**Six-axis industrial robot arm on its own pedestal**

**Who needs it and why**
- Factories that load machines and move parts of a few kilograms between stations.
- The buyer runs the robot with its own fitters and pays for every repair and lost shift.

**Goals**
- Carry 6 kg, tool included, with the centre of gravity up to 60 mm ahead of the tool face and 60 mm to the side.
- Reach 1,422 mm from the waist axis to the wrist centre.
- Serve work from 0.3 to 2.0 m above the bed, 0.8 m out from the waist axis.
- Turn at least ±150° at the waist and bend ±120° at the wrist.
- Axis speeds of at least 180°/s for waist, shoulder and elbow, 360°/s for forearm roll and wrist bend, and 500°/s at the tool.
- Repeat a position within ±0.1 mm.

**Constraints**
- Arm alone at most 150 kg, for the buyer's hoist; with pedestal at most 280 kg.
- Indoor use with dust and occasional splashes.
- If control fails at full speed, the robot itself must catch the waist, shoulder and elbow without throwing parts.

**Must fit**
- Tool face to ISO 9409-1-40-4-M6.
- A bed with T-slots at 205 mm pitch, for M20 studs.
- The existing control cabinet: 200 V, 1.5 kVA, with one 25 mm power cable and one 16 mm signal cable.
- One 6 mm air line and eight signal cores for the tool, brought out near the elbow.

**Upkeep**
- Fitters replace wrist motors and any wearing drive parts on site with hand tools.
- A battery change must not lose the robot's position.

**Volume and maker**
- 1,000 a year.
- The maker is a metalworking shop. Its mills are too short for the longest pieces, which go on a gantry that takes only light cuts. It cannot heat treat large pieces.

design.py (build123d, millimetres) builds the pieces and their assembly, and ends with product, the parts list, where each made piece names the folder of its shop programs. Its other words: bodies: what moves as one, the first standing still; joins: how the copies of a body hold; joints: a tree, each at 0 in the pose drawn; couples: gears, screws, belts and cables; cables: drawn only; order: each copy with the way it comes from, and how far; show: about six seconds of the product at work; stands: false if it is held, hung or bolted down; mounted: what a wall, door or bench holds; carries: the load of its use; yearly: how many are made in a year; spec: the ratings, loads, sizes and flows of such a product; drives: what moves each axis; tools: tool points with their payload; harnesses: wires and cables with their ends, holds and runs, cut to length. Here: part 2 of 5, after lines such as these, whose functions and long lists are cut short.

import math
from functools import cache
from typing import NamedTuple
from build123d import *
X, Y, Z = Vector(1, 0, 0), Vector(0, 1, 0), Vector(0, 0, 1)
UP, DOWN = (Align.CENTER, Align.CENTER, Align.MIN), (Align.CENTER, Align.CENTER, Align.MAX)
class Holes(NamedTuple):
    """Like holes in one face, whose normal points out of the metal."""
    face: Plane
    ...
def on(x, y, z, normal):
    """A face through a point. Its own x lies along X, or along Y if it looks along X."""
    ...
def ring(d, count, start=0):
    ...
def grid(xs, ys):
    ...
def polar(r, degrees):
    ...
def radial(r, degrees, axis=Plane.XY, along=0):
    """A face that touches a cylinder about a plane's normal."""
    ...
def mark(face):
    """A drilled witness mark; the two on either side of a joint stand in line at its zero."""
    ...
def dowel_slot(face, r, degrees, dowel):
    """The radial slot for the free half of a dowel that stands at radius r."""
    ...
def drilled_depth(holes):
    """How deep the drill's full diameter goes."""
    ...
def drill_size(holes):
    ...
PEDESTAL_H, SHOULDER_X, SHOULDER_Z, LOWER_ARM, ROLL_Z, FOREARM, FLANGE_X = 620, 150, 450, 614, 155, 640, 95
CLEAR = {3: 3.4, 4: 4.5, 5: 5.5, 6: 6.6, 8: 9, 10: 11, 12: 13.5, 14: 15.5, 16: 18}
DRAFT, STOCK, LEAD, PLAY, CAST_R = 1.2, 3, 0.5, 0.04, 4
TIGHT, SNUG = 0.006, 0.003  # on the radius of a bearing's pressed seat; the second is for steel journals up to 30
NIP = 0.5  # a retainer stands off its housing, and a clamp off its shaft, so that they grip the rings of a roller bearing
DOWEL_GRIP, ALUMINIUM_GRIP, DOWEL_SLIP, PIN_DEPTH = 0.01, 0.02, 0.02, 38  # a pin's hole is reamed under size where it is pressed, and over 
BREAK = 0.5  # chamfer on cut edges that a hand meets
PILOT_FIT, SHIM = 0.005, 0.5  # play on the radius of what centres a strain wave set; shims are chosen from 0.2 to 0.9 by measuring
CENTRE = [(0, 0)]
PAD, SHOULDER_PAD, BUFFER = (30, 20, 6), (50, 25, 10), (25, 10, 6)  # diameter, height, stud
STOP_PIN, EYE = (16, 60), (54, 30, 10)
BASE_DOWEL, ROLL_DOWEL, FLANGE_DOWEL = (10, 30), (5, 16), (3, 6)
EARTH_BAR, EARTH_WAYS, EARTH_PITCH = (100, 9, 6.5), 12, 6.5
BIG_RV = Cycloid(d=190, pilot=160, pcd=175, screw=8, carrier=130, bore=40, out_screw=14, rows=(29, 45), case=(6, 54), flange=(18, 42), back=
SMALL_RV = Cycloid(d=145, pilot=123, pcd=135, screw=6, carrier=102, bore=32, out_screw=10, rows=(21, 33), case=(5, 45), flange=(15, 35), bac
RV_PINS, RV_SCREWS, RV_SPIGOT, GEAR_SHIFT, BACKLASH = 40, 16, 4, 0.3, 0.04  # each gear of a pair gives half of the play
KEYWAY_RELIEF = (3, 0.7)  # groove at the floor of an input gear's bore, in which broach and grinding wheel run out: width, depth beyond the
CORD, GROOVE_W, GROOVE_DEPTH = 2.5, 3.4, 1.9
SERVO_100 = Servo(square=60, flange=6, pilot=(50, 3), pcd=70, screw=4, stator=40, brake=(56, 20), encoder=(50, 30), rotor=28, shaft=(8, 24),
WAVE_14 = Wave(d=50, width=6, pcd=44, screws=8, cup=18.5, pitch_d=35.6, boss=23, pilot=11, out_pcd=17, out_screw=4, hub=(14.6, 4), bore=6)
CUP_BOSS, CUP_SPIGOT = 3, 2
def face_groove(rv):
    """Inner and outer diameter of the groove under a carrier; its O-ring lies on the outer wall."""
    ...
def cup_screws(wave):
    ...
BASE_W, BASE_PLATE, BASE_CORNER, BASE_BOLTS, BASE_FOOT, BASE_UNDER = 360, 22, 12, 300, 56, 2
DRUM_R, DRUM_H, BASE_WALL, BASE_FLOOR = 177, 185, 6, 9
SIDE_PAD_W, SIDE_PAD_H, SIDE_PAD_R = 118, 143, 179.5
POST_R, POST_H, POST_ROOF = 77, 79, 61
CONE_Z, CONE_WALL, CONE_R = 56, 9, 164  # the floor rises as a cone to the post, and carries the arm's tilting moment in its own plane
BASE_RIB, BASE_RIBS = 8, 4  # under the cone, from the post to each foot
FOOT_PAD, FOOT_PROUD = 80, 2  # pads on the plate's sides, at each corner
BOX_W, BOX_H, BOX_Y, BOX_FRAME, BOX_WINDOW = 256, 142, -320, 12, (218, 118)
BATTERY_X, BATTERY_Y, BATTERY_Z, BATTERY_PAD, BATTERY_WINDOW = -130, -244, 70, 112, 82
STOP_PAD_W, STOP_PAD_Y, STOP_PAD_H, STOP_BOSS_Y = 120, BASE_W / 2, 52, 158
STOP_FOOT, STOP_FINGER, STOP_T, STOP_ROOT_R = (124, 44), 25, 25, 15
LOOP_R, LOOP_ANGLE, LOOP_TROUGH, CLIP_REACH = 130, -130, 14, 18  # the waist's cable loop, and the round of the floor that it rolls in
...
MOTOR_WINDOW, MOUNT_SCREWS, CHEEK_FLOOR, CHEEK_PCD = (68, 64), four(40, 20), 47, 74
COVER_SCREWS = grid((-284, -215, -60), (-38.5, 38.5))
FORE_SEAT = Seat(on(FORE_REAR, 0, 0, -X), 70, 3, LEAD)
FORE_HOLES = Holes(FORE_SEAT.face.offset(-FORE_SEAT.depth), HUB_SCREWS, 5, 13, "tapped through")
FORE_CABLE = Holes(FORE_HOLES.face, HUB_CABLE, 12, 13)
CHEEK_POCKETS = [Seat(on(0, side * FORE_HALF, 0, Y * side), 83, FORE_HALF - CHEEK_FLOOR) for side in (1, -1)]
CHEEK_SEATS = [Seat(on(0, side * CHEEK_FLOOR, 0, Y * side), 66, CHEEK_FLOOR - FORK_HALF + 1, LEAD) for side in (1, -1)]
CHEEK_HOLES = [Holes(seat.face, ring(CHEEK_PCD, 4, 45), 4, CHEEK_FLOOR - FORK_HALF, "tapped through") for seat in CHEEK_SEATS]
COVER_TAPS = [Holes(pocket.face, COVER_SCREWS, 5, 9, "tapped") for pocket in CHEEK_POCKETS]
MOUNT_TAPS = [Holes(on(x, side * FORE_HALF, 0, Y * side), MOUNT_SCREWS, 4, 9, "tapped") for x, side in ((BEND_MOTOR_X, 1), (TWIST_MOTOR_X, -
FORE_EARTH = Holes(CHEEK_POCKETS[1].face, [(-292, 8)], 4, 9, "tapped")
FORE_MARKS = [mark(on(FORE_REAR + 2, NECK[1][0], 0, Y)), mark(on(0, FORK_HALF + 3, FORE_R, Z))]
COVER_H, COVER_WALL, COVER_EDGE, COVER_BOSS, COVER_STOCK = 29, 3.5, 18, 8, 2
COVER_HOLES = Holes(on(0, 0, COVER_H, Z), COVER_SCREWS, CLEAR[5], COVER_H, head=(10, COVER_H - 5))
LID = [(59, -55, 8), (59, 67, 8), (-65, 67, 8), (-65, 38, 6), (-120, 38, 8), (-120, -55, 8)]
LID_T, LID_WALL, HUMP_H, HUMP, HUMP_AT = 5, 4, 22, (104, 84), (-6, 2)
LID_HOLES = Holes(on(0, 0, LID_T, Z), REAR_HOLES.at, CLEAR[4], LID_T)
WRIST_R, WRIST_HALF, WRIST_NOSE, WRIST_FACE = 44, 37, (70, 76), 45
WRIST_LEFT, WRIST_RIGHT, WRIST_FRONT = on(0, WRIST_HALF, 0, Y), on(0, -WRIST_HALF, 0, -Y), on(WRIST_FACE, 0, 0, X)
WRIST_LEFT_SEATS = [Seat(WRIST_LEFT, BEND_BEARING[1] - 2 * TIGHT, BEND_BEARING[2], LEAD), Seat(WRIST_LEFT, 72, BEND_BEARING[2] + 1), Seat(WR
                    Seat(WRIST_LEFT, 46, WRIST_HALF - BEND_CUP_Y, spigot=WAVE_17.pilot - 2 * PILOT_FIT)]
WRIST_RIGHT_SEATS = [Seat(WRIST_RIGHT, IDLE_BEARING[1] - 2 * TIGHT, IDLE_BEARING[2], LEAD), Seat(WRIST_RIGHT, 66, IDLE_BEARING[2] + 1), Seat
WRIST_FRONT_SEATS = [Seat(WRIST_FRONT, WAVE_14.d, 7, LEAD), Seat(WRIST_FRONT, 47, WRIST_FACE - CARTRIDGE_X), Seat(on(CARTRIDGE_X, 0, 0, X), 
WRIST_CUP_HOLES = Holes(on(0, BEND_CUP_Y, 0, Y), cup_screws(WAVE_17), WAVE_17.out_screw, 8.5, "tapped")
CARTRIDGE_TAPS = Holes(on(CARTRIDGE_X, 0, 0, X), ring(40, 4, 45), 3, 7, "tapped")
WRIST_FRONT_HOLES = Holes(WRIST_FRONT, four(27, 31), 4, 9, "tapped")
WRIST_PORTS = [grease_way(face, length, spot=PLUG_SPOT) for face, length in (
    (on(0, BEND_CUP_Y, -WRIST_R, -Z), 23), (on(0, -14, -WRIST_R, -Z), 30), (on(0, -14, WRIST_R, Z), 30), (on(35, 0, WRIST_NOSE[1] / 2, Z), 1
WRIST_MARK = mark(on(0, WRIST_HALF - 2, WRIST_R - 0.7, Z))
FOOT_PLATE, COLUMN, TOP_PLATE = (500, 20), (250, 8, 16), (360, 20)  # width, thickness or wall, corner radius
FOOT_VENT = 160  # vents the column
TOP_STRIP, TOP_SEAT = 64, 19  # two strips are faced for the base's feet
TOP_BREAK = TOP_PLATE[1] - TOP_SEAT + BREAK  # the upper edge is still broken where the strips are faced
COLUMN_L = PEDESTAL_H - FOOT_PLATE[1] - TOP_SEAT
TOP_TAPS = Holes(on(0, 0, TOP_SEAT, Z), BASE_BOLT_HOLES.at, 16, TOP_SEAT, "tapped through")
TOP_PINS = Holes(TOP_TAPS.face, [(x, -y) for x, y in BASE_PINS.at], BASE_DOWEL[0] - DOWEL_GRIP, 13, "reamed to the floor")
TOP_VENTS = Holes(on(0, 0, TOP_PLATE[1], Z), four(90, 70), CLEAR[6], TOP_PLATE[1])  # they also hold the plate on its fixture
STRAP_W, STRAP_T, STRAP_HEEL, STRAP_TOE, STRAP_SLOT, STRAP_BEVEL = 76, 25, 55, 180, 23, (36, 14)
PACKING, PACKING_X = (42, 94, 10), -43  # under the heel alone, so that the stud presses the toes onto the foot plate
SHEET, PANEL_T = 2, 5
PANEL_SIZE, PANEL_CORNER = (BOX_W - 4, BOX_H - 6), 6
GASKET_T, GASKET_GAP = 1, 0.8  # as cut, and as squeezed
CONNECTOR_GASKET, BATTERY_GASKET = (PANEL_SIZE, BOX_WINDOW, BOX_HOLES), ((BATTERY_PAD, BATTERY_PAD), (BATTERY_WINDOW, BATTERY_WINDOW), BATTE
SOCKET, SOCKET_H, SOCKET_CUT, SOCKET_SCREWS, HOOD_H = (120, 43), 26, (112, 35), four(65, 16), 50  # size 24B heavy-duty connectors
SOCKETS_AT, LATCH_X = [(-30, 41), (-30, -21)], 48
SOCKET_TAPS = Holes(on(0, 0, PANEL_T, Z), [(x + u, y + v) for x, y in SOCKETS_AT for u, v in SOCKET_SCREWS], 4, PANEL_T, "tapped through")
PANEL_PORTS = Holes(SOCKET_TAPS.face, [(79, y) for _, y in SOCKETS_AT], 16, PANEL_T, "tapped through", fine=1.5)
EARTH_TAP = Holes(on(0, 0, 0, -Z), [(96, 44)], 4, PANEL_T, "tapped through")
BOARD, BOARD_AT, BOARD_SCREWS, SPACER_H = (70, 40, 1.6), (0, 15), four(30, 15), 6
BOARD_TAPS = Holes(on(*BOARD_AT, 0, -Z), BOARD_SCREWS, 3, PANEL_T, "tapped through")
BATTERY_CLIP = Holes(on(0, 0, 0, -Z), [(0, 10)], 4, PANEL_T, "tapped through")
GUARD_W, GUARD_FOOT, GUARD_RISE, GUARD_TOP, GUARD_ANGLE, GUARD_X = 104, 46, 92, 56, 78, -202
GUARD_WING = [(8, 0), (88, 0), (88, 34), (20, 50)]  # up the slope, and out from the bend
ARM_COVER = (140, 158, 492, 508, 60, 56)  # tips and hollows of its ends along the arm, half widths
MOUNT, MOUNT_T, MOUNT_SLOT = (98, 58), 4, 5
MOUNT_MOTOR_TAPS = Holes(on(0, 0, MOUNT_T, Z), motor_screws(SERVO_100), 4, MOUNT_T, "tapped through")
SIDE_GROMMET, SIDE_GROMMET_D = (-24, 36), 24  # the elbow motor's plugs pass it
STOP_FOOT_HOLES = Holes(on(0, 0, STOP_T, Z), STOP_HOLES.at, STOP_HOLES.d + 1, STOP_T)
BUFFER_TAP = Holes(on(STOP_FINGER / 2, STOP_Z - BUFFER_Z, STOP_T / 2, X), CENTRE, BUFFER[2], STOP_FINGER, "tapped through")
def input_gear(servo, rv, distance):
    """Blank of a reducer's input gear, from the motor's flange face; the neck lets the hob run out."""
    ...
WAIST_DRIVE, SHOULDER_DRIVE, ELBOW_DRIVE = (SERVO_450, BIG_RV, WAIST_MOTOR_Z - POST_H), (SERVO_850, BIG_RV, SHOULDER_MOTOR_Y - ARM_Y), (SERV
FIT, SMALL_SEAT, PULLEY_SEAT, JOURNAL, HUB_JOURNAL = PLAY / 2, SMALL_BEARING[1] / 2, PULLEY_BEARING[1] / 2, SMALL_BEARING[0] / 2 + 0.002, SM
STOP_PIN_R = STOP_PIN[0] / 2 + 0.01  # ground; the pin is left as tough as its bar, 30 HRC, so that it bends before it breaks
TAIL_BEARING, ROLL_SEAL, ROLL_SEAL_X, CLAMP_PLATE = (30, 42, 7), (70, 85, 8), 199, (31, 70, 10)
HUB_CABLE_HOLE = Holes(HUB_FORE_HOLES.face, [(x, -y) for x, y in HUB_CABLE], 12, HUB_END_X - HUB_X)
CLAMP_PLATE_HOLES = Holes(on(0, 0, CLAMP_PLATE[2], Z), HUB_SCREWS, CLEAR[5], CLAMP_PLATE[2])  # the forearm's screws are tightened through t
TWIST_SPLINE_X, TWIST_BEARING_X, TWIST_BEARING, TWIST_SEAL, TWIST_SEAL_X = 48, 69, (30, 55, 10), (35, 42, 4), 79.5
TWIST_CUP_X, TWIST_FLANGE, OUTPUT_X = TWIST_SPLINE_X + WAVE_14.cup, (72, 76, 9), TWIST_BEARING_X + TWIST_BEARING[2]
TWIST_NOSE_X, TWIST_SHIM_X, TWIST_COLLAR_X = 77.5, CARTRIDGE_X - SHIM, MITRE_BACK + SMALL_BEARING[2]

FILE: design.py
TWIST_MARK, FLANGE_MARK = mark(radial(35, 0, along=TWIST_NOSE_X - 2)), mark(radial(32, 0, along=87.2))
OUTPUT_SHAFT = [(0, TWIST_CUP_X - CUP_SPIGOT), (5.5 - PILOT_FIT, TWIST_CUP_X - CUP_SPIGOT, 0.3), (5.5 - PILOT_FIT, TWIST_CUP_X), (18, TWIST_CUP_X, 0.3), (18, TWIST_BEARING_X), (15 + SNUG, TWIST_BEARING_X),
                (15 + SNUG, OUTPUT_X - NIP, LEAD), (4.5, OUTPUT_X - NIP, 0.3), (4.5, 76), (0, 76)]
OUTPUT_CUP_TAPS = Holes(on(0, 0, TWIST_CUP_X, -Z), cup_screws(WAVE_14), WAVE_14.out_screw, 6, "tapped")
OUTPUT_TAPS = Holes(on(0, 0, OUTPUT_X - NIP, Z), ring(17, 6), 4, 6, "tapped")
OUTPUT_PIN_R, OUTPUT_PIN_ANGLE = 12, 90
OUTPUT_PIN = Holes(OUTPUT_TAPS.face, [polar(OUTPUT_PIN_R, OUTPUT_PIN_ANGLE)], FLANGE_DOWEL[0] - DOWEL_GRIP, FLANGE_DOWEL[1] / 2, "reamed")
# The tool face is ISO 9409-1-40-4-M6
TOOL_FLANGE = [(0, 76.5), (4.5 - PILOT_FIT, 76.5, 0.3), (4.5 - PILOT_FIT, OUTPUT_X), (17.5, OUTPUT_X, 0.3), (17.5, 84.2), (25, 84.2), (25, 85.5), (32, 85.5, LEAD), (32, FLANGE_X - 6, LEAD), (25 - FIT / 2, FLANGE_X - 6),
               (25 - FIT / 2, FLANGE_X, LEAD), (12.5, FLANGE_X, LEAD), (12.5, 84), (0, 84)]
FLANGE_HOLES = Holes(on(0, 0, 84, Z), OUTPUT_TAPS.at, CLEAR[4], 5)
FLANGE_SLOT = dowel_slot(on(0, 0, OUTPUT_X, -Z), OUTPUT_PIN_R, -OUTPUT_PIN_ANGLE, FLANGE_DOWEL)
TOOL_TAPS = Holes(on(0, 0, FLANGE_X, Z), ring(40, 4, 45), 6, 6, "tapped")
TOOL_DOWEL = Holes(TOOL_TAPS.face, ring(40, 1), 6, 6, "reamed")


# Features that many pieces share

def outline(corners):
    """A face through corners (x, y), or (x, y, radius) where one is rounded."""
    with BuildSketch() as shape:
        turn = sum(a[0] * b[1] - a[1] * b[0] for a, b in zip(corners, corners[1:] + corners[:1]))
        Polygon(*[c[:2] for c in (corners if turn > 0 else corners[::-1])], align=None)
        for x, y, radius in (c for c in corners if len(c) > 2):
            fillet(shape.vertices().sort_by_distance((x, y, 0))[0], radius)
    return shape.face()


def mirrored(half):
    return half + [(c[0], -c[1], *c[2:]) for c in half[::-1]]


def oblong(x0, x1, y0, y1, radius=0):
    return outline([(x, y, radius) if radius else (x, y) for x, y in grid((x0, x1), (y0, y1))])


def disc(r, x=0, y=0):
    return Face(Wire.make_circle(r, Plane((x, y, 0))))


def stadium(a, b, width):
    with BuildSketch() as shape:
        SlotCenterPoint([(p + q) / 2 for p, q in zip(a, b)], b, width)
    return shape.face()


def drafted(shape, plane, height, edge=0, draft=DRAFT):
    """A shape drawn out of a plane with draft, its far edge rounded. A negative height goes against the normal."""
    way = plane.z_dir * math.copysign(1, height)
    with BuildPart() as body:
        extrude(plane * shape, abs(height), dir=way)
        if draft:
            add(body.solid().draft(body.faces().filter_by(lambda f: abs(f.normal_at().dot(way)) < 0.01), Plane(plane.origin, z_dir=way), draft), mode=Mode.REPLACE)
        if edge:
            fillet(body.faces().sort_by(Axis(plane.origin, way))[-1].edges(), edge)
    return body.solid()


def spun(corners, plane=Plane.XY):
    """A cast body of revolution about a plane's normal, from corners (radius, height, rounding)."""
    return plane * Solid.revolve(Plane.XZ * outline(corners), 360, Axis.Z)


def slab(shape, plane, start, end):
    return Solid.extrude(plane.offset(start) * shape, plane.z_dir * (end - start))


def cushion(shape, plane, start, end, edge=CAST_R):
    """A slab with both rims rounded: the room that a core leaves."""
    body = slab(shape, plane, start, end)
    ends = body.faces().sort_by(Axis(plane.origin, plane.z_dir))
    return body.fillet(edge, ends[0].edges() + ends[-1].edges())


def blend(builder, radius=3):
    """Rounds the inside corner where the last feature meets the casting."""
    fillet(builder.edges(Select.NEW), radius)


def drill(*patterns):
    """Takes hole patterns out of the piece that is being built."""
    for holes in patterns:
        r, core, deep = holes.d / 2, drill_size(holes) / 2, drilled_depth(holes)
        mouth = [(holes.head[0] / 2, 1), (holes.head[0] / 2, -holes.head[1]), (r, -holes.head[1])] if holes.head else [(r, 1)]
        if "through" in holes.kind:
            end = [(r, -deep - 0.5), (0, -deep - 0.5)]
        else:
            end = [(r, -holes.depth), *([(core, -holes.depth), (core, -deep)] if deep > holes.depth else []), (0, -deep - core * math.tan(math.radians(20)))]
        tool = spun([(0, 1), *mouth, *end])
        add([holes.face.location * Pos(*p) * tool for p in holes.at], mode=Mode.SUBTRACT)


def bore(*seats):
    """Takes seats out of the piece that is being built."""
    for seat in seats:
        r, inner = seat.d / 2, seat.spigot / 2
        mouth = [(r + seat.lead, 0.5), (r + seat.lead, 0), (r, -seat.lead)] if seat.lead else [(r, 0.5)]
        add(spun([(inner, 0.5), *mouth, (r, -seat.depth), (inner, -seat.depth)], seat.face), mode=Mode.SUBTRACT)


def slot(*patterns):
    """Takes slots out of the piece that is being built."""
    for slots in patterns:
        for a, b in slots.ends:
            add(slab(stadium(a, b, slots.width), slots.face, -slots.depth, 1), mode=Mode.SUBTRACT)


def face_off(face, shape, height=STOCK + 2):
    """Takes the machining stock off a face."""
    add(slab(shape, face, 0, height), mode=Mode.SUBTRACT)


def face_spigot(face, r, rv):
    """Faces a boss for a reducer's carrier, leaves the spigot that centres it, and grooves it for the O-ring."""
    s = (rv.bore - PLAY) / 2
    add(spun(sleeve(*face_groove(rv), -GROOVE_DEPTH, 10), face), mode=Mode.SUBTRACT)
    add(spun([(0, RV_SPIGOT), (s - LEAD, RV_SPIGOT), (s, RV_SPIGOT - LEAD), (s, 0), (r, 0), (r, 10), (0, 10)], face), mode=Mode.SUBTRACT)


def bosses(holes, r, height):
    """Drafted bosses that carry a hole pattern, from its face down into the wall behind."""
    return [holes.face.location * Pos(*p) * spun([(0, 0), (r, 0, 2), (r + height * 0.03, -height), (0, -height)]) for p in holes.at]


# Castings: each has a skin, a room that its cores leave, and machined faces

@cache
def base_skin():
    parting, half = Plane.XY.offset(BASE_UNDER), BASE_W / 2
    side = [(half, half - FOOT_PAD - 4, 4), (half + FOOT_PROUD, half - FOOT_PAD, 4), (half + FOOT_PROUD, half, BASE_CORNER)]
    with BuildPart() as skin:
        add(drafted(outline(mirrored(side + [(-c[0], *c[1:]) for c in side[::-1]])), parting, BASE_PLATE - BASE_UNDER, 2))
        add(drafted(disc(DRUM_R), parting, DRUM_H + STOCK - BASE_UNDER))
        blend(skin, 6)
        add(drafted(disc(SIDE_PAD_R), parting, SIDE_PAD_H - BASE_UNDER, 2) & drafted(oblong(-200, 200, -SIDE_PAD_W / 2, SIDE_PAD_W / 2), parting, DRUM_H))
        blend(skin)
        add(drafted(oblong(-BOX_W / 2, BOX_W / 2, BOX_Y - STOCK - 3, -90), parting, BOX_H - BASE_UNDER))
        blend(skin)
        fillet(skin.edges().filter_by(Axis.Y).filter_by_position(Axis.Z, BOX_H - 0.1, BOX_H + 0.1), 8)
        add(slab(oblong(*[s * (BATTERY_PAD / 2 + 2) for s in (-1, 1, -1, 1)], 8), BATTERY_HOLES.face, -20, 0))
        blend(skin)
        add(drafted(oblong(-STOP_PAD_W / 2, STOP_PAD_W / 2, 150, STOP_PAD_Y + 2 * STOCK), parting, STOP_PAD_H, 3))
        blend(skin)
        for x, y in BASE_BOLT_HOLES.at:
            add(drafted(oblong(x - BASE_FOOT / 2, x + BASE_FOOT / 2, y - BASE_FOOT / 2, y + BASE_FOOT / 2, BASE_CORNER), parting, -BASE_UNDER - STOCK, draft=10))
    return skin.solid()


@cache
def base_rooms():
    """The room of the cable loop and the connectors, and the hollow under the post"""
    lean = math.tan(math.radians(DRAFT))
    r, top, half = DRUM_R - BASE_WALL, DRUM_H + STOCK + 1, BOX_W / 2 - BASE_WALL
    post, spigot = POST_H + STOCK, POST_H + STOCK + RV_SPIGOT
    with BuildPart() as room:
        add(spun([(0, BASE_PLATE), (r, BASE_PLATE, LOOP_TROUGH), (r - lean * top, top), (0, top)]))
        add(drafted(oblong(-half, half, BOX_Y + BOX_FRAME, -95, 6), Plane.XY.offset(BASE_FLOOR), BOX_H - BASE_WALL - BASE_FLOOR, CAST_R))
        add(spun([(0, spigot), (23, spigot), (25, post), (POST_R - 1, post), (POST_R + 1, CONE_Z, 12), (CONE_R + 10, BASE_FLOOR - 1), (0, BASE_FLOOR - 1)]), mode=Mode.SUBTRACT)
        add(slab(oblong(-EARTH_BAR[0] / 2 - 2, EARTH_BAR[0] / 2 + 2, -20, 7, 3), EARTH_BAR_TAPS.face, -EARTH_BAR_TAPS.depth, 0), mode=Mode.SUBTRACT)
        add(slab(oblong(-BOX_WINDOW[0] / 2, BOX_WINDOW[0] / 2, -BOX_WINDOW[1] / 2, BOX_WINDOW[1] / 2, 6), BOX_HOLES.face, -20, 10))
        add(slab(oblong(*[s * BATTERY_WINDOW / 2 for s in (-1, 1, -1, 1)], 6), BATTERY_HOLES.face, -20, 10))
        add(slab(outline([(STOP_BOSS_Y, 0), (STOP_BOSS_Y, STOP_PAD_H - 2, 8), (STOP_PAD_Y, STOP_PAD_H + 40), (STOP_PAD_Y, 0)]), Plane.YZ, -DRUM_R, DRUM_R), mode=Mode.SUBTRACT)
        ledge = outline([(WAIST_MASTER[0] - 10, top + 4), (WAIST_MASTER[0] - 10, DRUM_H - 16, 6), (DRUM_R, DRUM_H - 40), (DRUM_R, top + 4)])
        add(Rot(0, 0, 90 + WAIST_MASTER[1]) * slab(ledge, Plane.XZ, -DRUM_R, DRUM_R), mode=Mode.SUBTRACT)  # a chord, along which the cable loop glides
        add(bosses(BASE_CLIP, 10, 20) + bosses(DRAIN_WAY[0], 8, 10), mode=Mode.SUBTRACT)
        add(drafted(disc(11), DRAIN_OUTLET.face, -DRAIN_OUTLET.depth, 2), mode=Mode.SUBTRACT)
    with BuildPart() as hollow:
        add(spun([(0, 0), (CONE_R - 8, 0), (CONE_R - 8, 8, 4), (POST_R - 8, CONE_Z - CONE_WALL + 4, 4), (POST_R - 9, POST_ROOF, 2), (0, POST_ROOF)]))
        add([Rot(0, 0, 45 + 360 * k / BASE_RIBS) * slab(outline([(POST_R - 10, 90), (POST_R - 10, 30), (105, BASE_UNDER + 1, 30), (DRUM_R, BASE_UNDER + 1), (DRUM_R, 90)]), Plane.XZ, -BASE_RIB / 2, BASE_RIB / 2)
             for k in range(BASE_RIBS)], mode=Mode.SUBTRACT)
    return room.solid(), hollow.solid()

def make_base():
    with BuildPart() as base:
        add(base_skin())
        add(base_rooms(), mode=Mode.SUBTRACT)
        face_off(on(0, 0, 0, -Z), disc(BASE_W))
        face_off(on(0, 0, DRUM_H, Z), disc(BASE_W))
        face_off(BOX_HOLES.face, disc(BOX_W), 10)
        face_off(STOP_HOLES.face, disc(STOP_PAD_W / 2 + 20), 10)
        face_spigot(on(0, 0, POST_H, Z), POST_R + 5, BIG_RV)
        drill(DOWEL_HOLES, BASE_BOLT_HOLES, POST_HOLES, BOX_HOLES, BATTERY_HOLES, STOP_HOLES, BASE_CLIP, BOX_DRAINS)
        drill(BASE_PINS, BASE_MASTER, *RIM_SCREWS, SIDE_SCREW, UNDER_SCREWS, EARTH_BAR_TAPS, DRAIN_WELL, *DRAIN_WAY, DRAIN_OUTLET)
    return base.part


def tower_box(inset, edge):
    """The tower under the shoulder ring: the skin, or the room that lies a wall inside it."""
    half, (neck_y, neck_z), lean = TOWER_HALF - inset, TOWER_NECK, 0.3 * inset
    side, floor = outline(TOWER), TUB_FLOOR if inset else TUB_UNDER
    with BuildPart() as box:
        add([drafted(offset(side, -inset, mode=Mode.PRIVATE).face() if inset else side, Plane.XZ, way * (half + 1)) for way in (1, -1)])
        add(slab(outline([(-half, floor), (half, floor), (half, TOWER_KNEE - lean, 30 - inset), (neck_y - inset, neck_z - lean, 30 + inset), (neck_y - inset, SHOULDER_Z), (-half, SHOULDER_Z)]), Plane.YZ, 0, 300), mode=Mode.INTERSECT)
        fillet(box.edges().filter_by(lambda e: abs(e.center().Y) > 1 and e.bounding_box().size.Z > 8), edge)
        if inset:
            fillet(box.faces().sort_by(Axis.Z)[0].edges(), CAST_R)
    return box.solid()


def tower_foot():
    """The plan of the tower and its two ribs."""
    lean, spread = (math.tan(math.radians(a)) for a in (DRAFT, RIB_ANGLE))
    tip, crotch = (TOWER_HALF + spread * (RIB_ROOT - x) for x in (RIB_END, TOWER[0][0]))
    half = [(TUB_R + 20, TOWER_HALF), (RIB_ROOT, TOWER_HALF, 40), (RIB_END, tip, 3), (RIB_END, tip - RIB_T, 3), (TOWER[0][0] + lean * (crotch - RIB_T), crotch - RIB_T, TOWER_BLEND)]
    return outline(half + [(TOWER[0][0], 0)] + mirrored(half)[len(half):])


@cache
def head_tower():
    axis, lean = on(SHOULDER_X, 0, SHOULDER_Z, Y), math.tan(math.radians(DRAFT))
    front, back = RING_Y - STOCK, SHOULDER_MOTOR_Y + STOCK
    with BuildPart() as tower:
        add(tower_box(0, 5))
        add(spun([(0, front), (RING_R + lean * front, front, 8), (RING_R, 0), (RING_R - 0.3, 14, 20), (RING_BACK_R, back), (0, back)], axis))
        blend(tower, 6)
    return tower.solid()


@cache
def stop_bracket():
    """The seat of the shoulder's front pad, on a shelf from the tower and a buttress from the tub's floor"""
    x, y, z = FRONT_PAD.face.origin
    with BuildPart() as bracket:
        add(cushion(outline([(x - 68, 2 - TOWER_HALF), (x + 8, 2 - TOWER_HALF), (x - 2, -12 - TOWER_HALF, 12), (x - 2, y), (x - 25, y)]), Plane.XY, z - 14, z + 14, 3))
        add(cushion(outline([(x - 110, TUB_UNDER + 1), (x - 3, TUB_UNDER + 1), (x - 3, z + 10), (x - 24, z + 10)]), Plane.XZ, -y - RIB_T / 2, -y + RIB_T / 2, 2))
        add(cushion(disc(PAD_BOSS_R), FRONT_PAD.face, -27, 0, 1))
    return bracket.solid()


def cable_slot(grown=0):
    r, width, *angles = CABLE_SLOT
    with BuildSketch() as shape:
        SlotArc(Edge.make_circle(r, Plane.XY, *angles), width + 2 * grown)
    return shape.face()


@cache
def head_skin():
    (width, height, proud), lean = TUB_PAD, 8
    with BuildPart() as skin:
        add(slab(disc(TUB_R), Plane.XY, TUB_UNDER, 350))
        add(slab(oblong(TAIL_X, 0, -TAIL_W / 2, TAIL_W / 2), Plane.XY, TUB_UNDER, 350))
        fillet(skin.edges().filter_by(Axis.Z).filter_by_position(Axis.X, -TUB_R, -100), 25)
        add(slab(oblong(0, TUB_R - 1, -TOWER_HALF, TOWER_HALF), Plane.XY, TUB_UNDER, 350))
        fillet(skin.edges().filter_by(Axis.Z).filter_by_position(Axis.X, 100, TUB_R - TUB_WALL), TOWER_BLEND)
        add(slab(outline([*TUB_RIM, (190, 400), (-230, 400)]), Plane.XZ, -200, 200), mode=Mode.SUBTRACT)
        add(spun([(0, TUB_UNDER), (TUB_R + proud, TUB_UNDER), (TUB_R + proud, TUB_UNDER + height, 2), (TUB_R - 2, TUB_UNDER + height + 3), (0, TUB_UNDER + height + 3)])
            & Rot(0, 0, TUB_PAD_ANGLE) * slab(outline(mirrored([(TUB_R - lean, width / 2 + 2 * lean), (TUB_R + lean, width / 2 - 2 * lean)])), Plane.XY, TUB_UNDER, TUB_TOP))
        add(spun([(0, HUB_Z - STOCK), (HUB_R, HUB_Z - STOCK), (HUB_R, HUB_Z + 23, 6), (HUB_NECK_R, HUB_Z + 33, 8), (HUB_NECK_R, TUB_UNDER + 2), (0, TUB_UNDER + 2)]))
        blend(skin, 14)
        add(head_tower())
        add(slab(tower_foot(), Plane.XY, TUB_UNDER, SHOULDER_Z) & slab(outline(RIGHT_RIB), Plane.XZ, 30, 100))
        add(stop_bracket())
        add(Rot(0, 0, LOOP_ANGLE - 90) * slab(oblong(HUB_ROOM_R - 8, LOOP_R - CLIP_REACH + 10, -10, 10, 8), HEAD_CLIP_UNDER.face, -HEAD_CLIP_UNDER.depth, 0))
    return skin.solid()


@cache
def head_rooms():
    """The open tub with the tower's inside, and the grease rooms of the waist and the shoulder"""
    pad, half, axis = WAIST_MOTOR_Z + STOCK, TAIL_W / 2 - TUB_WALL, on(SHOULDER_X, 0, SHOULDER_Z, Y)
    (port_x, port_z, port_d), (seat_x, seat_y, seat_z) = TOWER_PORT, REAR_PAD.face.origin
    with BuildPart() as tub:
        with BuildSketch(Plane.XY.offset(TUB_FLOOR)) as plan:
            Circle(TUB_R - TUB_WALL)
            add(tower_foot(), mode=Mode.SUBTRACT)
            fillet(plan.vertices().group_by(Axis.X)[-1], TOWER_BLEND)
        extrude(amount=360 - TUB_FLOOR)
        fillet(tub.faces().sort_by(Axis.Z)[0].edges(), TOWER_BLEND - 2)
        add(slab(outline(OVER_LEFT_RIB), Plane.XZ, -100, -20))
        add(head_tower(), mode=Mode.SUBTRACT)
        add(spun([(0, pad), (WAIST_PAD_R - 3, pad), (WAIST_PAD_R + 4, TUB_FLOOR - 1), (0, TUB_FLOOR - 1)]), mode=Mode.SUBTRACT)
        add(cushion(oblong(TAIL_X + 13, -150, -half, half, 6), Plane.XY, TUB_FLOOR, TAIL_TOP - GUARD_HOLES.depth))
        add(slab(oblong(-TAIL_WINDOW[0] / 2, TAIL_WINDOW[0] / 2, -TAIL_WINDOW[1] / 2 - 5, TAIL_WINDOW[1] / 2 - 5, 6), TAIL_HOLES.face, -25, 6))
        add([stop_bracket(), drafted(cable_slot(SLOT_LIP[0]), Plane.XY.offset(TUB_FLOOR), SLOT_LIP[1], 2)], mode=Mode.SUBTRACT)
        add(slab(cable_slot(), Plane.XY, TUB_UNDER - 2, TUB_FLOOR + 20))
        for holes, r in ((EYE_HOLES, 15), (HEAD_CLIPS_HIGH, 9), (HEAD_CLIP_LOW, 9), (HEAD_EARTH, HEAD_EARTH_R)):
            add(bosses(holes, r, holes.face.origin.Z - TUB_FLOOR + 3), mode=Mode.SUBTRACT)
        add(spun([(0, 0), (PAD_BOSS_R + 3, 0), (PAD_BOSS_R + 3, -8, 5), (10, -30, 10), (10, TUB_UNDER - seat_z), (0, TUB_UNDER - seat_z)], REAR_PAD.face), mode=Mode.SUBTRACT)
        for far, top in (((1.2 * seat_x, 1.2 * seat_y), seat_z - 2), (EYE_HOLES.at[0], PAD_WEB_Z)):
            add(cushion(stadium((seat_x, seat_y), far, RIB_T), Plane.XY, TUB_UNDER, top, 2), mode=Mode.SUBTRACT)
        add(slab(disc(8, seat_y + 28, TUB_FLOOR + 9), Plane.YZ, seat_x - 6, seat_x + 14))  # lets water pass
        add(slab(outline([(-130, seat_z), (seat_x + 32, seat_z, 10), (seat_x + 52, TUB_TOP + 4), (-130, TUB_TOP + 4)]), Plane.XZ, -seat_y - 15, TUB_R + 5))  # the rim gives way to the rear pad
        add(drafted(oblong(TAIL_X - 8, TAIL_X + DOG_BOSS[0], -DOG_BOSS[1] / 2, DOG_BOSS[1] / 2, 8), Plane.XY.offset(TUB_UNDER), DOG_BOSS[2], 2), mode=Mode.SUBTRACT)
        knee = cushion(outline([(-TOWER_HALF, 255), (10, 340), (-TOWER_HALF, 340)]), Plane.YZ.offset(FRONT_PAD.face.origin.X), -2, RIB_T, 3)  # backs the front pad's shelf
        add(tower_box(TOWER_WALL, 5) - [slab(disc(RING_R + 1), axis, -70, 70), knee])
        add(slab(disc(port_d / 2, port_x, port_z), Plane.XZ, -TOWER_HALF - 5, 0))
        add(slab(stadium(*((0, port_z + side * (TOWER_WINDOW[1] - TOWER_WINDOW[0]) / 2) for side in (1, -1)), TOWER_WINDOW[0]), Plane.YZ, TOWER[0][0] - 5, port_x))
    roof = WAIST_MOTOR_Z - 19
    waist = spun([(0, HUB_Z - 5), (HUB_ROOM_R, HUB_Z - 5), (HUB_ROOM_R, roof, 5), (36, roof), (36, pad + 2), (0, pad + 2)])
    wall = SHOULDER_MOTOR_Y - 24
    shoulder = spun([(0, RING_Y - 5), (HUB_ROOM_R, RING_Y - 5), (HUB_ROOM_R, RING_Y + 23, 3), (RING_R - 9, RING_Y + 23, 8), (RING_R - 9, wall, 12), (51, wall), (51, SHOULDER_MOTOR_Y + 5), (0, SHOULDER_MOTOR_Y + 5)], axis)
    return tub.part, waist, shoulder


def make_turning_head():
    with BuildPart() as head:
        add(head_skin())
        for room in head_rooms():
            add(room, mode=Mode.SUBTRACT)
        face_off(HUB_SEAT.face, disc(HUB_R + 5))
        face_off(WAIST_MOTOR_SEAT.face, disc(WAIST_PAD_R))
        face_off(RING_SEAT.face, disc(RING_R - 2))
        face_off(SHOULDER_MOTOR_SEAT.face, disc(RING_R - 10))
        bore(HUB_SEAT, WAIST_MOTOR_SEAT, RING_SEAT, SHOULDER_MOTOR_SEAT)
        drill(HUB_HOLES, WAIST_MOTOR_HOLES, RING_HOLES, SHOULDER_MOTOR_HOLES, TAIL_HOLES, GUARD_HOLES, DOG_HOLE, EYE_HOLES, TAIL_DRAINS, TOWER_DRAIN)
        drill(HEAD_CLIP_UNDER, HEAD_CLIPS_HIGH, HEAD_CLIP_LOW, HEAD_EARTH, WAIST_GREASE, SHOULDER_GREASE, FRONT_PAD, REAR_PAD, *HEAD_MASTERS)
    return head.part


def arm_beam(inset, edge):
    """The lower arm's beam outward of its parting: the skin, or the room that lies a wall inside it."""
    side = [(x, y - inset, r - inset) for x, y, r in ARM_SIDE]
    back = [(c[0], c[1] - inset, *c[2:]) for c in ARM_BACK]
    with BuildPart() as beam:
        add(drafted(outline(mirrored(side)), Plane.XY.offset(ARM_PARTING), ARM_OUTER - ARM_PARTING + 5, draft=2))
        add(slab(outline([*back, (700, 220), (-110, 220)]), Plane.XZ, -120, 120), mode=Mode.SUBTRACT)
        flanks = beam.faces().filter_by(lambda f: abs(f.normal_at().Z) < 0.1)
        fillet([e for f in flanks for e in f.edges() if e.bounding_box().min.Z > ARM_PARTING + 1], edge)
        if inset:
            fillet(beam.faces().sort_by(Axis.Z)[0].edges(), 3)
    return beam.solid()


@cache
def arm_skin():
    parting = Plane.XY.offset(ARM_PARTING)
    with BuildPart() as skin:
        add(arm_beam(0, ARM_EDGE))
        add(drafted(outline(mirrored(ARM_SIDE)), parting, ARM_INNER - ARM_PARTING, 3, 2))
        for x, z, face, root, rv in ((0, FOOT_Z, 70, FOOT_R - 5, BIG_RV), (LOWER_ARM, CROWN_Z, 54, CROWN_R - 6, SMALL_RV)):
            low, s = z - STOCK, rv.bore / 2 + STOCK
            add(Pos(x, 0) * spun([(0, low - RV_SPIGOT), (s, low - RV_SPIGOT), (s + 2, low), (face, low), (root - 1, z + 14, 10), (root, ARM_INNER + 1), (0, ARM_INNER + 1)]))
            blend(skin, 6)
        for start, z in ((FOOT_R - 30, FOOT_Z + 6), (LUG_R[0], LUG_Z)):
            add(Rot(0, 0, -LUG_ANGLE) * drafted(oblong(start - 1, LUG_R[1] + 1, -0.6, LUG_W, 3), Plane.XY.offset(ARM_INNER + 1), z - ARM_INNER - 1))
        add(bosses(ARM_MASTERS[1], 10, 27))
        blend(skin)
        add(slab(disc(RELIEF_R, 0, -RELIEF_R), RELIEF, -5, 25), mode=Mode.SUBTRACT)
        add([slab(disc(PAD_SEAT[0] / 2), holes.face, 0, 5) for holes in pad_holes()], mode=Mode.SUBTRACT)
    return skin.solid()


@cache
def arm_room():
    with BuildPart() as room:
        add(arm_beam(ARM_WALL, CAST_R) & slab(outline(mirrored(ARM_ROOM)), Plane.XY, 0, ARM_OUTER - ARM_ROOF))
        add(slab(outline(mirrored(MOUTH_WALLS)), Plane.XY, 0, ARM_OUTER), mode=Mode.SUBTRACT)
        add(slab(oblong(150, MOUTH_WALLS[-1][0] + 1, -40, 40), Plane.XY, ARM_PARTING, ARM_OUTER - ARM_ROOF))
        for *places, rise in ARM_FLOORS:
            add(slab(outline([(x, ARM_PARTING + z) for x, z in zip(places, (-1, rise, rise, -1))]), Plane.XZ, -110, 110), mode=Mode.SUBTRACT)
        add(cushion(outline(mirrored(FOOT_MOUTH)), Plane.XY, ARM_PARTING, ARM_OUTER + 30))
        add(cushion(outline(mirrored(CROWN_MOUTH)), Plane.XY, ARM_PARTING, ARM_OUTER + 30))
        add([slab(disc(HAND_HOLE / 2, x), Plane.XY, ARM_OUTER - 20, ARM_OUTER + 20) for x in HAND_HOLES])
        add(cushion(oblong(LOWER_ARM - 47, LOWER_ARM + 47, -40, 40, 24), Plane.XY, CROWN_FLOOR, ARM_PARTING + 12, 3))
        add(bosses(ARM_CLIPS, 10, 16) + bosses(ARM_EARTH, 7, 16), mode=Mode.SUBTRACT)
    return room.solid()


def pad_holes():
    """The tapped holes of the two stop pads, square to the lower arm's edges."""
    (x0, y0, _), (x1, y1, _) = ARM_SIDE[2:]
    lean = math.tan(math.radians(2))
    y = y0 + (y1 - y0) * (PAD_X - x0) / (x1 - x0) - lean * (PAD_Z - ARM_PARTING) - PAD_SEAT[1]
    return [Holes(Plane((PAD_X, side * y, PAD_Z), Z, (y0 - y1, side * (x1 - x0), 0)), CENTRE, 6, 11, "tapped") for side in (1, -1)]


def make_lower_arm():
    with BuildPart() as arm:
        add(arm_skin())
        add(arm_room(), mode=Mode.SUBTRACT)
        face_spigot(on(0, 0, FOOT_Z, -Z), FOOT_R, BIG_RV)
        face_spigot(on(LOWER_ARM, 0, CROWN_Z, -Z), CROWN_R, SMALL_RV)
        slot(FOOT_POCKETS, CROWN_POCKETS)
        drill(DRAIN_HOLES, FOOT_HOLES, CROWN_HOLES, ARM_CLIPS, ARM_EARTH, ARM_COVER_TAPS, *pad_holes(), *FOOT_OUTLET, *CROWN_OUTLET, *ARM_MASTERS)
    return arm.part


def casing_side(inset, under):
    rear, front, top = CASING_REAR + (12 if inset else -STOCK - 2), CASING_FRONT - inset, CASING_TOP - inset
    return outline([(rear, under, 9), (front, under, 10), (front, top, 27 - inset), (rear, top, 20 - inset)])


@cache
def casing_skin():
    r = ELBOW_RING_R
    neck = outline([(-r, -r, r - 0.5), (r, -r, r - 0.5), (r, CASING_UNDER + 12), (-r, CASING_UNDER + 12)])
    x, z, length, height = SIDE_WINDOW
    pin = ELBOW_PIN_HOLE.face.origin
    with BuildPart() as skin:
        add(drafted(casing_side(0, CASING_UNDER), Plane.XZ, -SHELF_Y))
        add(slab(outline([(-CASING_HALF, 60), (-CASING_HALF, SHELF_UNDER - 1.5), (SHELF_Y - 5, SHELF_UNDER), (SHELF_Y - 5, 60)]), Plane.YZ, -120, 150), mode=Mode.SUBTRACT)
        fillet(skin.edges().filter_by(lambda e: e.length > 40 and e.center().X > 120 and abs(e.center().Z - SHELF_UNDER) < 2), 10)
        fillet(skin.faces().sort_by(Axis.Y)[0].edges(), 6)
        add(drafted(casing_side(0, CASING_UNDER), Plane.XZ, -CASING_LEFT, 6))
        add(drafted((casing_side(0, CASING_UNDER) & oblong(CASING_STEP_X, 200, 0, 300)).face(), Plane.XZ, -CASING_HALF, 6))
        add(slab(outline([(4 - CASING_HALF, CASING_UNDER + 3), (SHELF_Y + 2, SHELF_UNDER + 3), (4 - CASING_HALF, SHELF_UNDER + 3)]), Plane.YZ, CASING_REAR + 2, SHELF_BRACE_X))
        blend(skin)
        add(drafted(oblong(x - length / 2 - 9, x + length / 2 + 9, z - height / 2 - 13, z + height / 2 + 13, 16), Plane.XZ.offset(-CASING_HALF + 4), -6 - STOCK, draft=5))
        blend(skin)
        add(drafted(neck, Plane.XZ, STOCK - ELBOW_RING_Y, 6))
        add(drafted(neck, Plane.XZ, -ELBOW_MOTOR_Y - STOCK, 6))
        blend(skin, 6)
        add(drafted(outline(GUSSET), Plane.XZ, GUSSET_T, CAST_R))
        add(spun([(0, 100), (NOSE_R, 100), (NOSE_R, NOSE_X + STOCK), (0, NOSE_X + STOCK + 2)], on(0, 0, ROLL_Z, X)))
        blend(skin, 6)
        add(drafted(disc(NOSE_R - 4), on(100, 0, ROLL_Z - NOSE_KEEL - 4, X), NOSE_X - 101, 14, 0))
        add(drafted(disc(15, pin.X, pin.Z), Plane.XZ.offset(CASING_HALF - 2), -pin.Y - CASING_HALF + 2, 2))
        blend(skin, 6)
    return skin.solid()


@cache
def casing_rooms():
    """The room of the roll drive and its cables, the elbow's grease room and the gusset's pocket"""
    half, r = CASING_HALF - CASING_WALL, ELBOW_RING_R - 8
    (x, z, length, height), (bar_x, bar_y, bar) = SIDE_WINDOW, TIE_BAR
    with BuildPart() as room:
        add(cushion(casing_side(CASING_WALL + 1, CASING_UNDER + CASING_WALL + 1), Plane.XZ, -half, half))
        add(slab(oblong(-half - 1, half + 1, CASING_UNDER, CASING_TOP), Plane.YZ, BULKHEAD_X - STOCK, BULKHEAD_X + BULKHEAD_T), mode=Mode.SUBTRACT)
        add(slab(oblong(CASING_LEFT - CASING_WALL, half + 1, CASING_UNDER, CASING_TOP), Plane.YZ, CASING_REAR, BULKHEAD_X), mode=Mode.SUBTRACT)
        add(cushion(casing_side(CASING_WALL + 2, SHELF_UNDER + CASING_WALL), Plane.XZ, half - 8, -SHELF_Y - CASING_WALL))
        add(spun([(0, -10), (30, -10), (30, 100), (NOSE_R - 7, 100), (NOSE_R - 7, NOSE_WALL_X, 6), (37, NOSE_WALL_X), (37, NOSE_X + 8), (0, NOSE_X + 8)], on(0, 0, ROLL_Z, X)))
        add(cushion(disc(NOSE_R - 12), on(0, 0, ROLL_Z - NOSE_KEEL - 4, X), 90, NOSE_WALL_X - 2, 6))
        add(slab(outline([(3 - half, CASING_UNDER + 8), (SHELF_Y + 7, SHELF_UNDER + 8), (3 - half, SHELF_UNDER + 8)]), Plane.YZ, CASING_REAR + 20, BULKHEAD_X - STOCK - 2))
        add(slab(outline(REAR_WINDOW), Plane.YZ, CASING_REAR - 8, CASING_REAR + 25))
        add(slab(oblong(x - length / 2, x + length / 2, z - height / 2, z + height / 2, 10), Plane.XZ, -CASING_HALF - 8, -half + 8))
        add(slab(oblong(14, 53, CASING_UNDER + 9, 107, 8), Plane.YZ, BULKHEAD_X - 10, BULKHEAD_X + 20))  # way of the roll motor's leads
        add(slab(oblong(bar_x - bar / 2, bar_x + bar / 2, bar_y, bar_y + 8, 3), Plane.XY, CASING_UNDER, CASING_TOP), mode=Mode.SUBTRACT)
    with BuildPart() as grease:
        add(cushion(outline([(-r, -r, r - 0.5), (r, -r, r - 0.5), (r, CASING_UNDER, 10), (-r, CASING_UNDER, 10)]), Plane.XZ, 19 - ELBOW_MOTOR_Y, -ELBOW_RING_Y - 19))
        add(spun([(0, ELBOW_RING_Y - 5), (58, ELBOW_RING_Y - 5), (58, -20), (36, -20), (36, ELBOW_MOTOR_Y + 5), (0, ELBOW_MOTOR_Y + 5)], on(0, 0, 0, Y)))
    pocket = drafted(outline([(r + 9, -12, 5), (107, 4, 10), (114, CASING_UNDER - 1, 6), (r + 9, CASING_UNDER - 1, 6)]), Plane.XZ.offset(-1), 36, 3, 2)
    return room.solid(), grease.solid(), pocket

def make_elbow_casing():
    with BuildPart() as casing:
        add(casing_skin())
        for room in casing_rooms():
            add(room, mode=Mode.SUBTRACT)
        for seat in (ELBOW_FACE, ELBOW_MOTOR_FACE):
            face_off(seat.face, disc(seat.d / 2), ELBOW_RELIEF)
        face_off(NOSE_SEAT.face, disc(NOSE_R + 5), 8)
        face_off(REAR_HOLES.face, disc(250), 8)
        face_off(SIDE_HOLES.face, disc(100))
        bore(ELBOW_SEAT, ELBOW_MOTOR_SEAT, NOSE_BORE, NOSE_SEAT, BULKHEAD_FACE, BULKHEAD_SEAT)
        drill(ELBOW_HOLES, ELBOW_MOTOR_HOLES, ELBOW_GREASE, NOSE_HOLES, BULKHEAD_HOLES, REAR_HOLES, SIDE_HOLES, ELBOW_PIN_HOLE, CABLE_INLET, AIR_OUTLET, USER_OUTLET)
        drill(*ROLL_GREASE, *ROLL_PORTS[0], *ROLL_PORTS[1], ROLL_FEED, CASING_MASTER, CASING_EARTH)
    return casing.part


def forearm_side(inset=0):
    r, rear = FORE_R - inset, FORE_BOX_X + inset
    with BuildSketch() as side:
        add(outline([(0, r), (rear, r, FORE_CORNER - inset), (rear, -r, FORE_CORNER - inset), (0, -r)]))
        Circle(r)
    return side.face()


@cache
def forearm_skin():
    half = FORE_HALF + STOCK + 0.5
    with BuildPart() as skin:
        for way in (1, -1):
            add(drafted(outline(mirrored([(FORE_BOX_X - 10, half), (60, half), (60, FORK_HALF), (FORK_X, FORK_HALF, FORK_R)])), Plane.XY, way * (FORE_R + 2)))
        add(slab(forearm_side(), Plane.XZ, -70, 70), mode=Mode.INTERSECT)
        add(spun(NECK, on(0, 0, 0, X)))
        blend(skin, 6)
    return skin.solid()


@cache
def forearm_room():
    r, half, (length, height) = FORE_R - FORE_WALL, FORE_HALF - FORE_SIDE, MOTOR_WINDOW
    rear, front = FORE_BOX_X + FORE_WALL + 1, FORK_X - FORE_WALL - 2
    with BuildPart() as room:
        add(cushion(outline(mirrored([(rear, r, FORE_CORNER - FORE_WALL), (front, r, 5)])), Plane.XZ, -half, half))
        add(spun(NECK_ROOM, on(0, 0, 0, X)))
        for x in (BEND_MOTOR_X, TWIST_MOTOR_X):
            add(slab(oblong(x - length / 2, x + length / 2, -height / 2, height / 2, 5), Plane.XZ, -FORE_HALF - 8, FORE_HALF + 8))
    return room.solid()


def make_forearm():
    with BuildPart() as forearm:
        add(forearm_skin())
        add(forearm_room(), mode=Mode.SUBTRACT)
        for pocket in CHEEK_POCKETS:
            face_off(pocket.face, oblong(FORE_BOX_X - 5, 60, -60, 60))
        face_off(FORE_SEAT.face, disc(60))
        bore(FORE_SEAT, *CHEEK_POCKETS, *CHEEK_SEATS)
        drill(FORE_HOLES, FORE_CABLE, *CHEEK_HOLES, *COVER_TAPS, *MOUNT_TAPS, FORE_EARTH, *FORE_MARKS)
    return forearm.part


def side_cover_skin():
    return drafted(forearm_side(), Plane.XY.offset(-COVER_STOCK), COVER_H + COVER_STOCK, COVER_EDGE, 2)


def side_cover_room():
    parting = Plane.XY.offset(-COVER_STOCK)
    with BuildPart() as room:
        add(drafted(forearm_side(COVER_WALL), parting, COVER_H + COVER_STOCK - COVER_WALL, COVER_EDGE - COVER_WALL, 2))
        add([drafted(disc(COVER_BOSS, *p), parting, COVER_H, draft=-2) for p in COVER_SCREWS], mode=Mode.SUBTRACT)
    return room.solid()


def make_side_cover():
    with BuildPart() as cover:
        add(side_cover_skin())
        add(side_cover_room(), mode=Mode.SUBTRACT)
        face_off(on(0, 0, 0, -Z), disc(400))
        drill(COVER_HOLES)
    return cover.part


def elbow_cover_hump(inset=0):
    (x, y), (length, width) = HUMP_AT, HUMP
    hump = oblong(x - length / 2 + inset, x + length / 2 - inset, y - width / 2 + inset, y + width / 2 - inset, 14 - inset)
    return drafted(hump, Plane.XY.offset(-COVER_STOCK), HUMP_H + COVER_STOCK - inset, 7 - inset, 3)


def elbow_cover_skin():
    with BuildPart() as skin:
        add(drafted(outline(LID), Plane.XY.offset(-COVER_STOCK), LID_T + COVER_STOCK, 1.5, 3))
        add(elbow_cover_hump())
        fillet(skin.faces().filter_by(Plane.XY).filter_by_position(Axis.Z, LID_T - 0.1, LID_T + 0.1)[0].inner_wires()[0].edges(), 3)
    return skin.solid()


def make_elbow_cover():
    with BuildPart() as cover:
        add(elbow_cover_skin())
        add(elbow_cover_hump(LID_WALL), mode=Mode.SUBTRACT)
        face_off(on(0, 0, 0, -Z), disc(200))
        drill(LID_HOLES)
    return cover.part


@cache
def wrist_casting():
    with BuildPart() as body:
        for way in (1, -1):
            add(drafted(disc(WRIST_R), Plane.XZ, way * (WRIST_HALF + 2)))
            add(drafted(oblong(0, WRIST_FACE + STOCK, -WRIST_NOSE[1] / 2, WRIST_NOSE[1] / 2), Plane.XZ, way * WRIST_NOSE[0] / 2, 3))
    return body.solid()


def make_wrist_body():
    with BuildPart() as body:
        add(wrist_casting())
        for face in (WRIST_LEFT, WRIST_RIGHT, WRIST_FRONT):
            face_off(face, disc(60))
        bore(*WRIST_LEFT_SEATS, *WRIST_RIGHT_SEATS, *WRIST_FRONT_SEATS)
        drill(WRIST_CUP_HOLES, CARTRIDGE_TAPS, WRIST_FRONT_HOLES, WRIST_MARK, *(holes for port in WRIST_PORTS for holes in port))
    return body.part


# Pedestal and sheet pieces

def make_foot_plate():
    with BuildPart() as plate:
        with BuildSketch():
            RectangleRounded(FOOT_PLATE[0], FOOT_PLATE[0], 10)
            Circle(FOOT_VENT / 2, mode=Mode.SUBTRACT)
        extrude(amount=FOOT_PLATE[1])
        chamfer([edge for face in plate.faces().filter_by(Plane.XY) for edge in face.outer_wire().edges()], BREAK)
    return plate.part


def make_column():
    width, wall, corner = COLUMN
    with BuildPart() as column:
        with BuildSketch():
            RectangleRounded(width, width, corner)
            RectangleRounded(width - 2 * wall, width - 2 * wall, corner - wall, mode=Mode.SUBTRACT)
        extrude(amount=COLUMN_L)
    return column.part


def make_top_plate():
    with BuildPart() as plate:
        with BuildSketch():
            RectangleRounded(TOP_PLATE[0], TOP_PLATE[0], 10)
        extrude(amount=TOP_PLATE[1])
        chamfer(plate.edges().group_by(Axis.Z)[0], BREAK)
        chamfer(plate.edges().group_by(Axis.Z)[-1], TOP_BREAK)
        with Locations(TOP_TAPS.face), GridLocations(0, TOP_PLATE[0] - TOP_STRIP, 1, 2):
            Box(TOP_PLATE[0], TOP_STRIP, STOCK, align=UP, mode=Mode.SUBTRACT)
        drill(TOP_TAPS, TOP_PINS, TOP_VENTS)
    return plate.part


def make_strap_clamp():
    run, fall = STRAP_BEVEL
    with BuildPart() as strap:
        with BuildSketch():
            add(oblong(-STRAP_HEEL, STRAP_TOE, -STRAP_W / 2, STRAP_W / 2, 3))
            with Locations((STRAP_TOE - 20, 0)):
                SlotOverall(2 * STRAP_TOE, STRAP_SLOT, mode=Mode.SUBTRACT)
        extrude(amount=STRAP_T)
        with BuildSketch(Plane.XZ):
            Polygon((STRAP_TOE - run, STRAP_T), (STRAP_TOE, STRAP_T - fall), (STRAP_TOE, STRAP_T), align=None)
        extrude(amount=STRAP_W, both=True, mode=Mode.SUBTRACT)
    return strap.part


def make_packing():
    with BuildPart() as packing:
        with BuildSketch():
            with Locations((PACKING_X, 0)):
                RectangleRounded(*PACKING[:2], 3)
        extrude(amount=PACKING[2])
    return packing.part


def make_connector_plate():
    with BuildPart() as plate:
        with BuildSketch():
            RectangleRounded(*PANEL_SIZE, PANEL_CORNER)
            with Locations(*BOX_HOLES.at):
                Circle(CLEAR[5] / 2, mode=Mode.SUBTRACT)
            with Locations(*SOCKETS_AT):
                RectangleRounded(*SOCKET_CUT, 2, mode=Mode.SUBTRACT)
        extrude(amount=PANEL_T)
        drill(SOCKET_TAPS, PANEL_PORTS, EARTH_TAP)
    return plate.part


def make_battery_plate():
    with BuildPart() as plate:
        with BuildSketch():
            RectangleRounded(BATTERY_PAD, BATTERY_PAD, PANEL_CORNER)
            with Locations(*BATTERY_HOLES.at):
                Circle(CLEAR[4] / 2, mode=Mode.SUBTRACT)
        extrude(amount=PANEL_T)
        drill(BOARD_TAPS, BATTERY_CLIP)
    return plate.part


def make_battery_board():
    with BuildPart() as board:
        with BuildSketch():
            Rectangle(*BOARD[:2])
            with Locations(*BOARD_SCREWS):
                Circle(1.6, mode=Mode.SUBTRACT)
        extrude(amount=BOARD[2])
    return board.part


def make_waist_stop():
    (width, height), half, tip = STOP_FOOT, STOP_FINGER / 2, BUFFER_TAP.face.origin.Y - BUFFER[0] / 2
    side = [(width / 2, height / 2, 8), (width / 2, -height / 2, 8), (half, -height / 2, STOP_ROOT_R), (half, tip, 2)]
    with BuildPart() as stop:
        extrude(outline(side + [(-x, *rest) for x, *rest in side[::-1]]), STOP_T)
        drill(STOP_FOOT_HOLES, BUFFER_TAP)
    return stop.part


def gasket(size, window, holes):
    with BuildPart() as frame:
        with BuildSketch():
            RectangleRounded(*size, PANEL_CORNER)
            RectangleRounded(*window, PANEL_CORNER, mode=Mode.SUBTRACT)
            with Locations(*holes.at):
                Circle(CLEAR[holes.d] / 2, mode=Mode.SUBTRACT)
        extrude(amount=GASKET_T)
    return frame.part


def make_connector_gasket():
    return gasket(*CONNECTOR_GASKET)


def make_battery_gasket():
    return gasket(*BATTERY_GASKET)


def make_tail_cover():
    with BuildPart() as cover:
        with BuildSketch():
            RectangleRounded(TAIL_W - 2, TAIL_TOP - TUB_UNDER - 2, 4)
            with Locations(*TAIL_HOLES.at):
                Circle(CLEAR[4] / 2, mode=Mode.SUBTRACT)
        extrude(amount=SHEET)
    return cover.part


def make_cable_guard():
    lean, skew = GUARD_RISE / math.tan(math.radians(GUARD_ANGLE)), SHEET * math.tan(math.radians(GUARD_ANGLE / 2))
    knee, end = GUARD_FOOT + lean, GUARD_FOOT + lean + GUARD_TOP
    with BuildPart() as guard:
        with BuildSketch(Plane.XZ):
            add(outline([(0, 0), (GUARD_FOOT, 0, 2 * SHEET), (knee, GUARD_RISE, SHEET), (end, GUARD_RISE), (end, GUARD_RISE + SHEET),
                         (knee - skew, GUARD_RISE + SHEET, 2 * SHEET), (GUARD_FOOT - skew, SHEET, SHEET), (0, SHEET)]))
        extrude(amount=GUARD_W / 2)
        edge = Pos(GUARD_FOOT, -GUARD_W / 2) * Rot(0, -GUARD_ANGLE, 0) * Pos(0, 0, -SHEET)
        add(edge * Solid.revolve(Plane.XZ * oblong(GUARD_WING[0][0], GUARD_WING[1][0], SHEET, 2 * SHEET), 90, Axis.X))
        add(edge * slab(outline([(x, -out) for x, out in GUARD_WING]), Plane.XZ, SHEET, 2 * SHEET))
        mirror(about=Plane.XZ)
        with Locations((GUARD_HOLES.face.origin.X - GUARD_X, 0)), Locations(*GUARD_HOLES.at):
            Hole(CLEAR[4] / 2)
    return guard.part


def make_arm_cover():
    low_tip, low, high, high_tip, wide, narrow = ARM_COVER
    with BuildPart() as cover:
        with BuildSketch():
            with BuildLine():
                ThreePointArc((low_tip, 6 - wide), (low, 0), (low_tip, wide - 6))
                ThreePointArc((high_tip, 8 - narrow), (high, 0), (high_tip, narrow - 8))
                for side in (1, -1):
                    Polyline((low_tip, side * (wide - 6)), (low_tip, side * wide), (high_tip, side * narrow), (high_tip, side * (narrow - 8)))
            make_face()
            with Locations(*ARM_COVER_TAPS.at):
                Circle(CLEAR[4] / 2, mode=Mode.SUBTRACT)
        extrude(amount=SHEET)
        chamfer(cover.faces().sort_by(Axis.Z)[-1].outer_wire().edges(), BREAK)
    return cover.part


def make_casing_cover():
    with BuildPart() as cover:
        with BuildSketch():
            RectangleRounded(SIDE_WINDOW[2] + 16, SIDE_WINDOW[3] + 25, 12)
            with Locations(*SIDE_HOLES.at):
                Circle(CLEAR[4] / 2, mode=Mode.SUBTRACT)
            with Locations(SIDE_GROMMET):
                Circle(SIDE_GROMMET_D / 2, mode=Mode.SUBTRACT)
        extrude(amount=SHEET)
    return cover.part


def make_motor_mount():
    with BuildPart() as mount:
        with BuildSketch():
            RectangleRounded(*MOUNT, 3)
            Circle(SERVO_100.pilot[0] / 2 + 0.2, mode=Mode.SUBTRACT)
            with Locations(*MOUNT_SCREWS):  # slots to tension the belt
                SlotCenterToCenter(MOUNT_SLOT, CLEAR[4], mode=Mode.SUBTRACT)
        extrude(amount=MOUNT_T)
        drill(MOUNT_MOTOR_TAPS)
    return mount.part


def make_roll_clamp_plate():
    with BuildPart() as plate:
        with BuildSketch():
            Circle(CLAMP_PLATE[1] / 2)
            Circle(CLAMP_PLATE[0] / 2, mode=Mode.SUBTRACT)
            SlotCenterPoint([v / 2 for v in HUB_CABLE_HOLE.at[0]], HUB_CABLE_HOLE.at[0], HUB_CABLE_HOLE.d, mode=Mode.SUBTRACT)
        extrude(amount=CLAMP_PLATE[2])
        drill(CLAMP_PLATE_HOLES)
    return plate.part


# Turned pieces

def chamfered(corners):
    """A turned profile's points, with its chamfers worked out."""
    points = []
    for before, corner, after in zip(corners[-1:] + corners, corners, corners[1:] + corners[:1]):
        for other in (before, after) if len(corner) > 2 else ():
            share = corner[2] / math.dist(corner[:2], other[:2])
            points.append(tuple(round(c + (o - c) * share, 4) for c, o in zip(corner[:2], other[:2])))
        if len(corner) == 2:
            points.append(corner)
    return points


def turned(corners, *patterns, slots=()):
    """A profile revolved about z, with its hole patterns and slots."""
    with BuildPart() as piece:
        with BuildSketch(Plane.XZ):
            add(outline(chamfered(corners)))
        revolve(axis=Axis.Z)
        drill(*patterns)
        slot(*slots)
    return piece.part


def half_tooth(module, teeth, shift, r):
    """Half the angle that a 20 degree involute tooth spans at radius r."""
    pressure = math.radians(20)
    local = math.acos(min(module * teeth / 2 * math.cos(pressure) / r, 1))
    return (math.pi / 2 + 2 * shift * math.tan(pressure) - BACKLASH / module) / teeth + math.tan(pressure) - pressure - math.tan(local) + local


def gear_face(module, teeth, shift):
    """A spur gear's outline, with a tooth on +x."""
    root, tip = module * (teeth / 2 - 1.25 + shift), module * (teeth / 2 + 1 + shift)
    start, edges = max(root, module * teeth / 2 * math.cos(math.radians(20))), []
    flank = [(r, half_tooth(module, teeth, shift, r)) for r in (start + (tip - start) * k / 4 for k in range(5))]
    for k in range(teeth):
        def point(r, a):
            return (*polar(r, 360 * k / teeth + math.degrees(a)), 0)
        edges += [Edge.make_spline([point(r, side * a) for r, a in flank]) for side in (1, -1)]
        edges += [Edge.make_line(point(root, side * flank[0][1]), point(start, side * flank[0][1])) for side in (1, -1) if start > root]
        edges += [Edge.make_three_point_arc(point(tip, -flank[-1][1]), point(tip, 0), point(tip, flank[-1][1])),
                  Edge.make_three_point_arc(point(root, flank[0][1]), point(root, math.pi / teeth), point(root, 2 * math.pi / teeth - flank[0][1]))]
    return Face(Wire(edges))


def keyway(servo):
    """DIN 6885 keyway in a hub: width, reach from the axis, and where it ends."""
    return servo.key[0], servo.shaft[0] / 2 + servo.key[0] / 2 - 0.2, servo.shaft[1] - KEYWAY_RELIEF[0]


def cut_input_gear(servo, rv, distance):
    width, reach, end = keyway(servo)
    with BuildPart() as gear:
        add(turned(input_gear(servo, rv, distance)))
        with BuildSketch(Plane.XY.offset(distance - rv.gears[1] - 1)):
            Circle(rv.bore / 2)
            add(gear_face(rv.module, rv.teeth[0], GEAR_SHIFT), mode=Mode.SUBTRACT)
        extrude(amount=rv.gears[1] - rv.gears[0] + 2, mode=Mode.SUBTRACT)
        with Locations((reach / 2, 0)):
            Box(reach, width, end, align=UP, mode=Mode.SUBTRACT)
    return gear.part


def make_waist_gear():
    return cut_input_gear(*WAIST_DRIVE)


def make_shoulder_gear():
    return cut_input_gear(*SHOULDER_DRIVE)


def make_elbow_gear():
    return cut_input_gear(*ELBOW_DRIVE)


def pin_profile(r):
    return [(0, 0), (r, 0, 1), (r, STOP_PIN[1], 1), (0, STOP_PIN[1])]


def make_stop_pin():
    return turned(pin_profile(STOP_PIN_R))
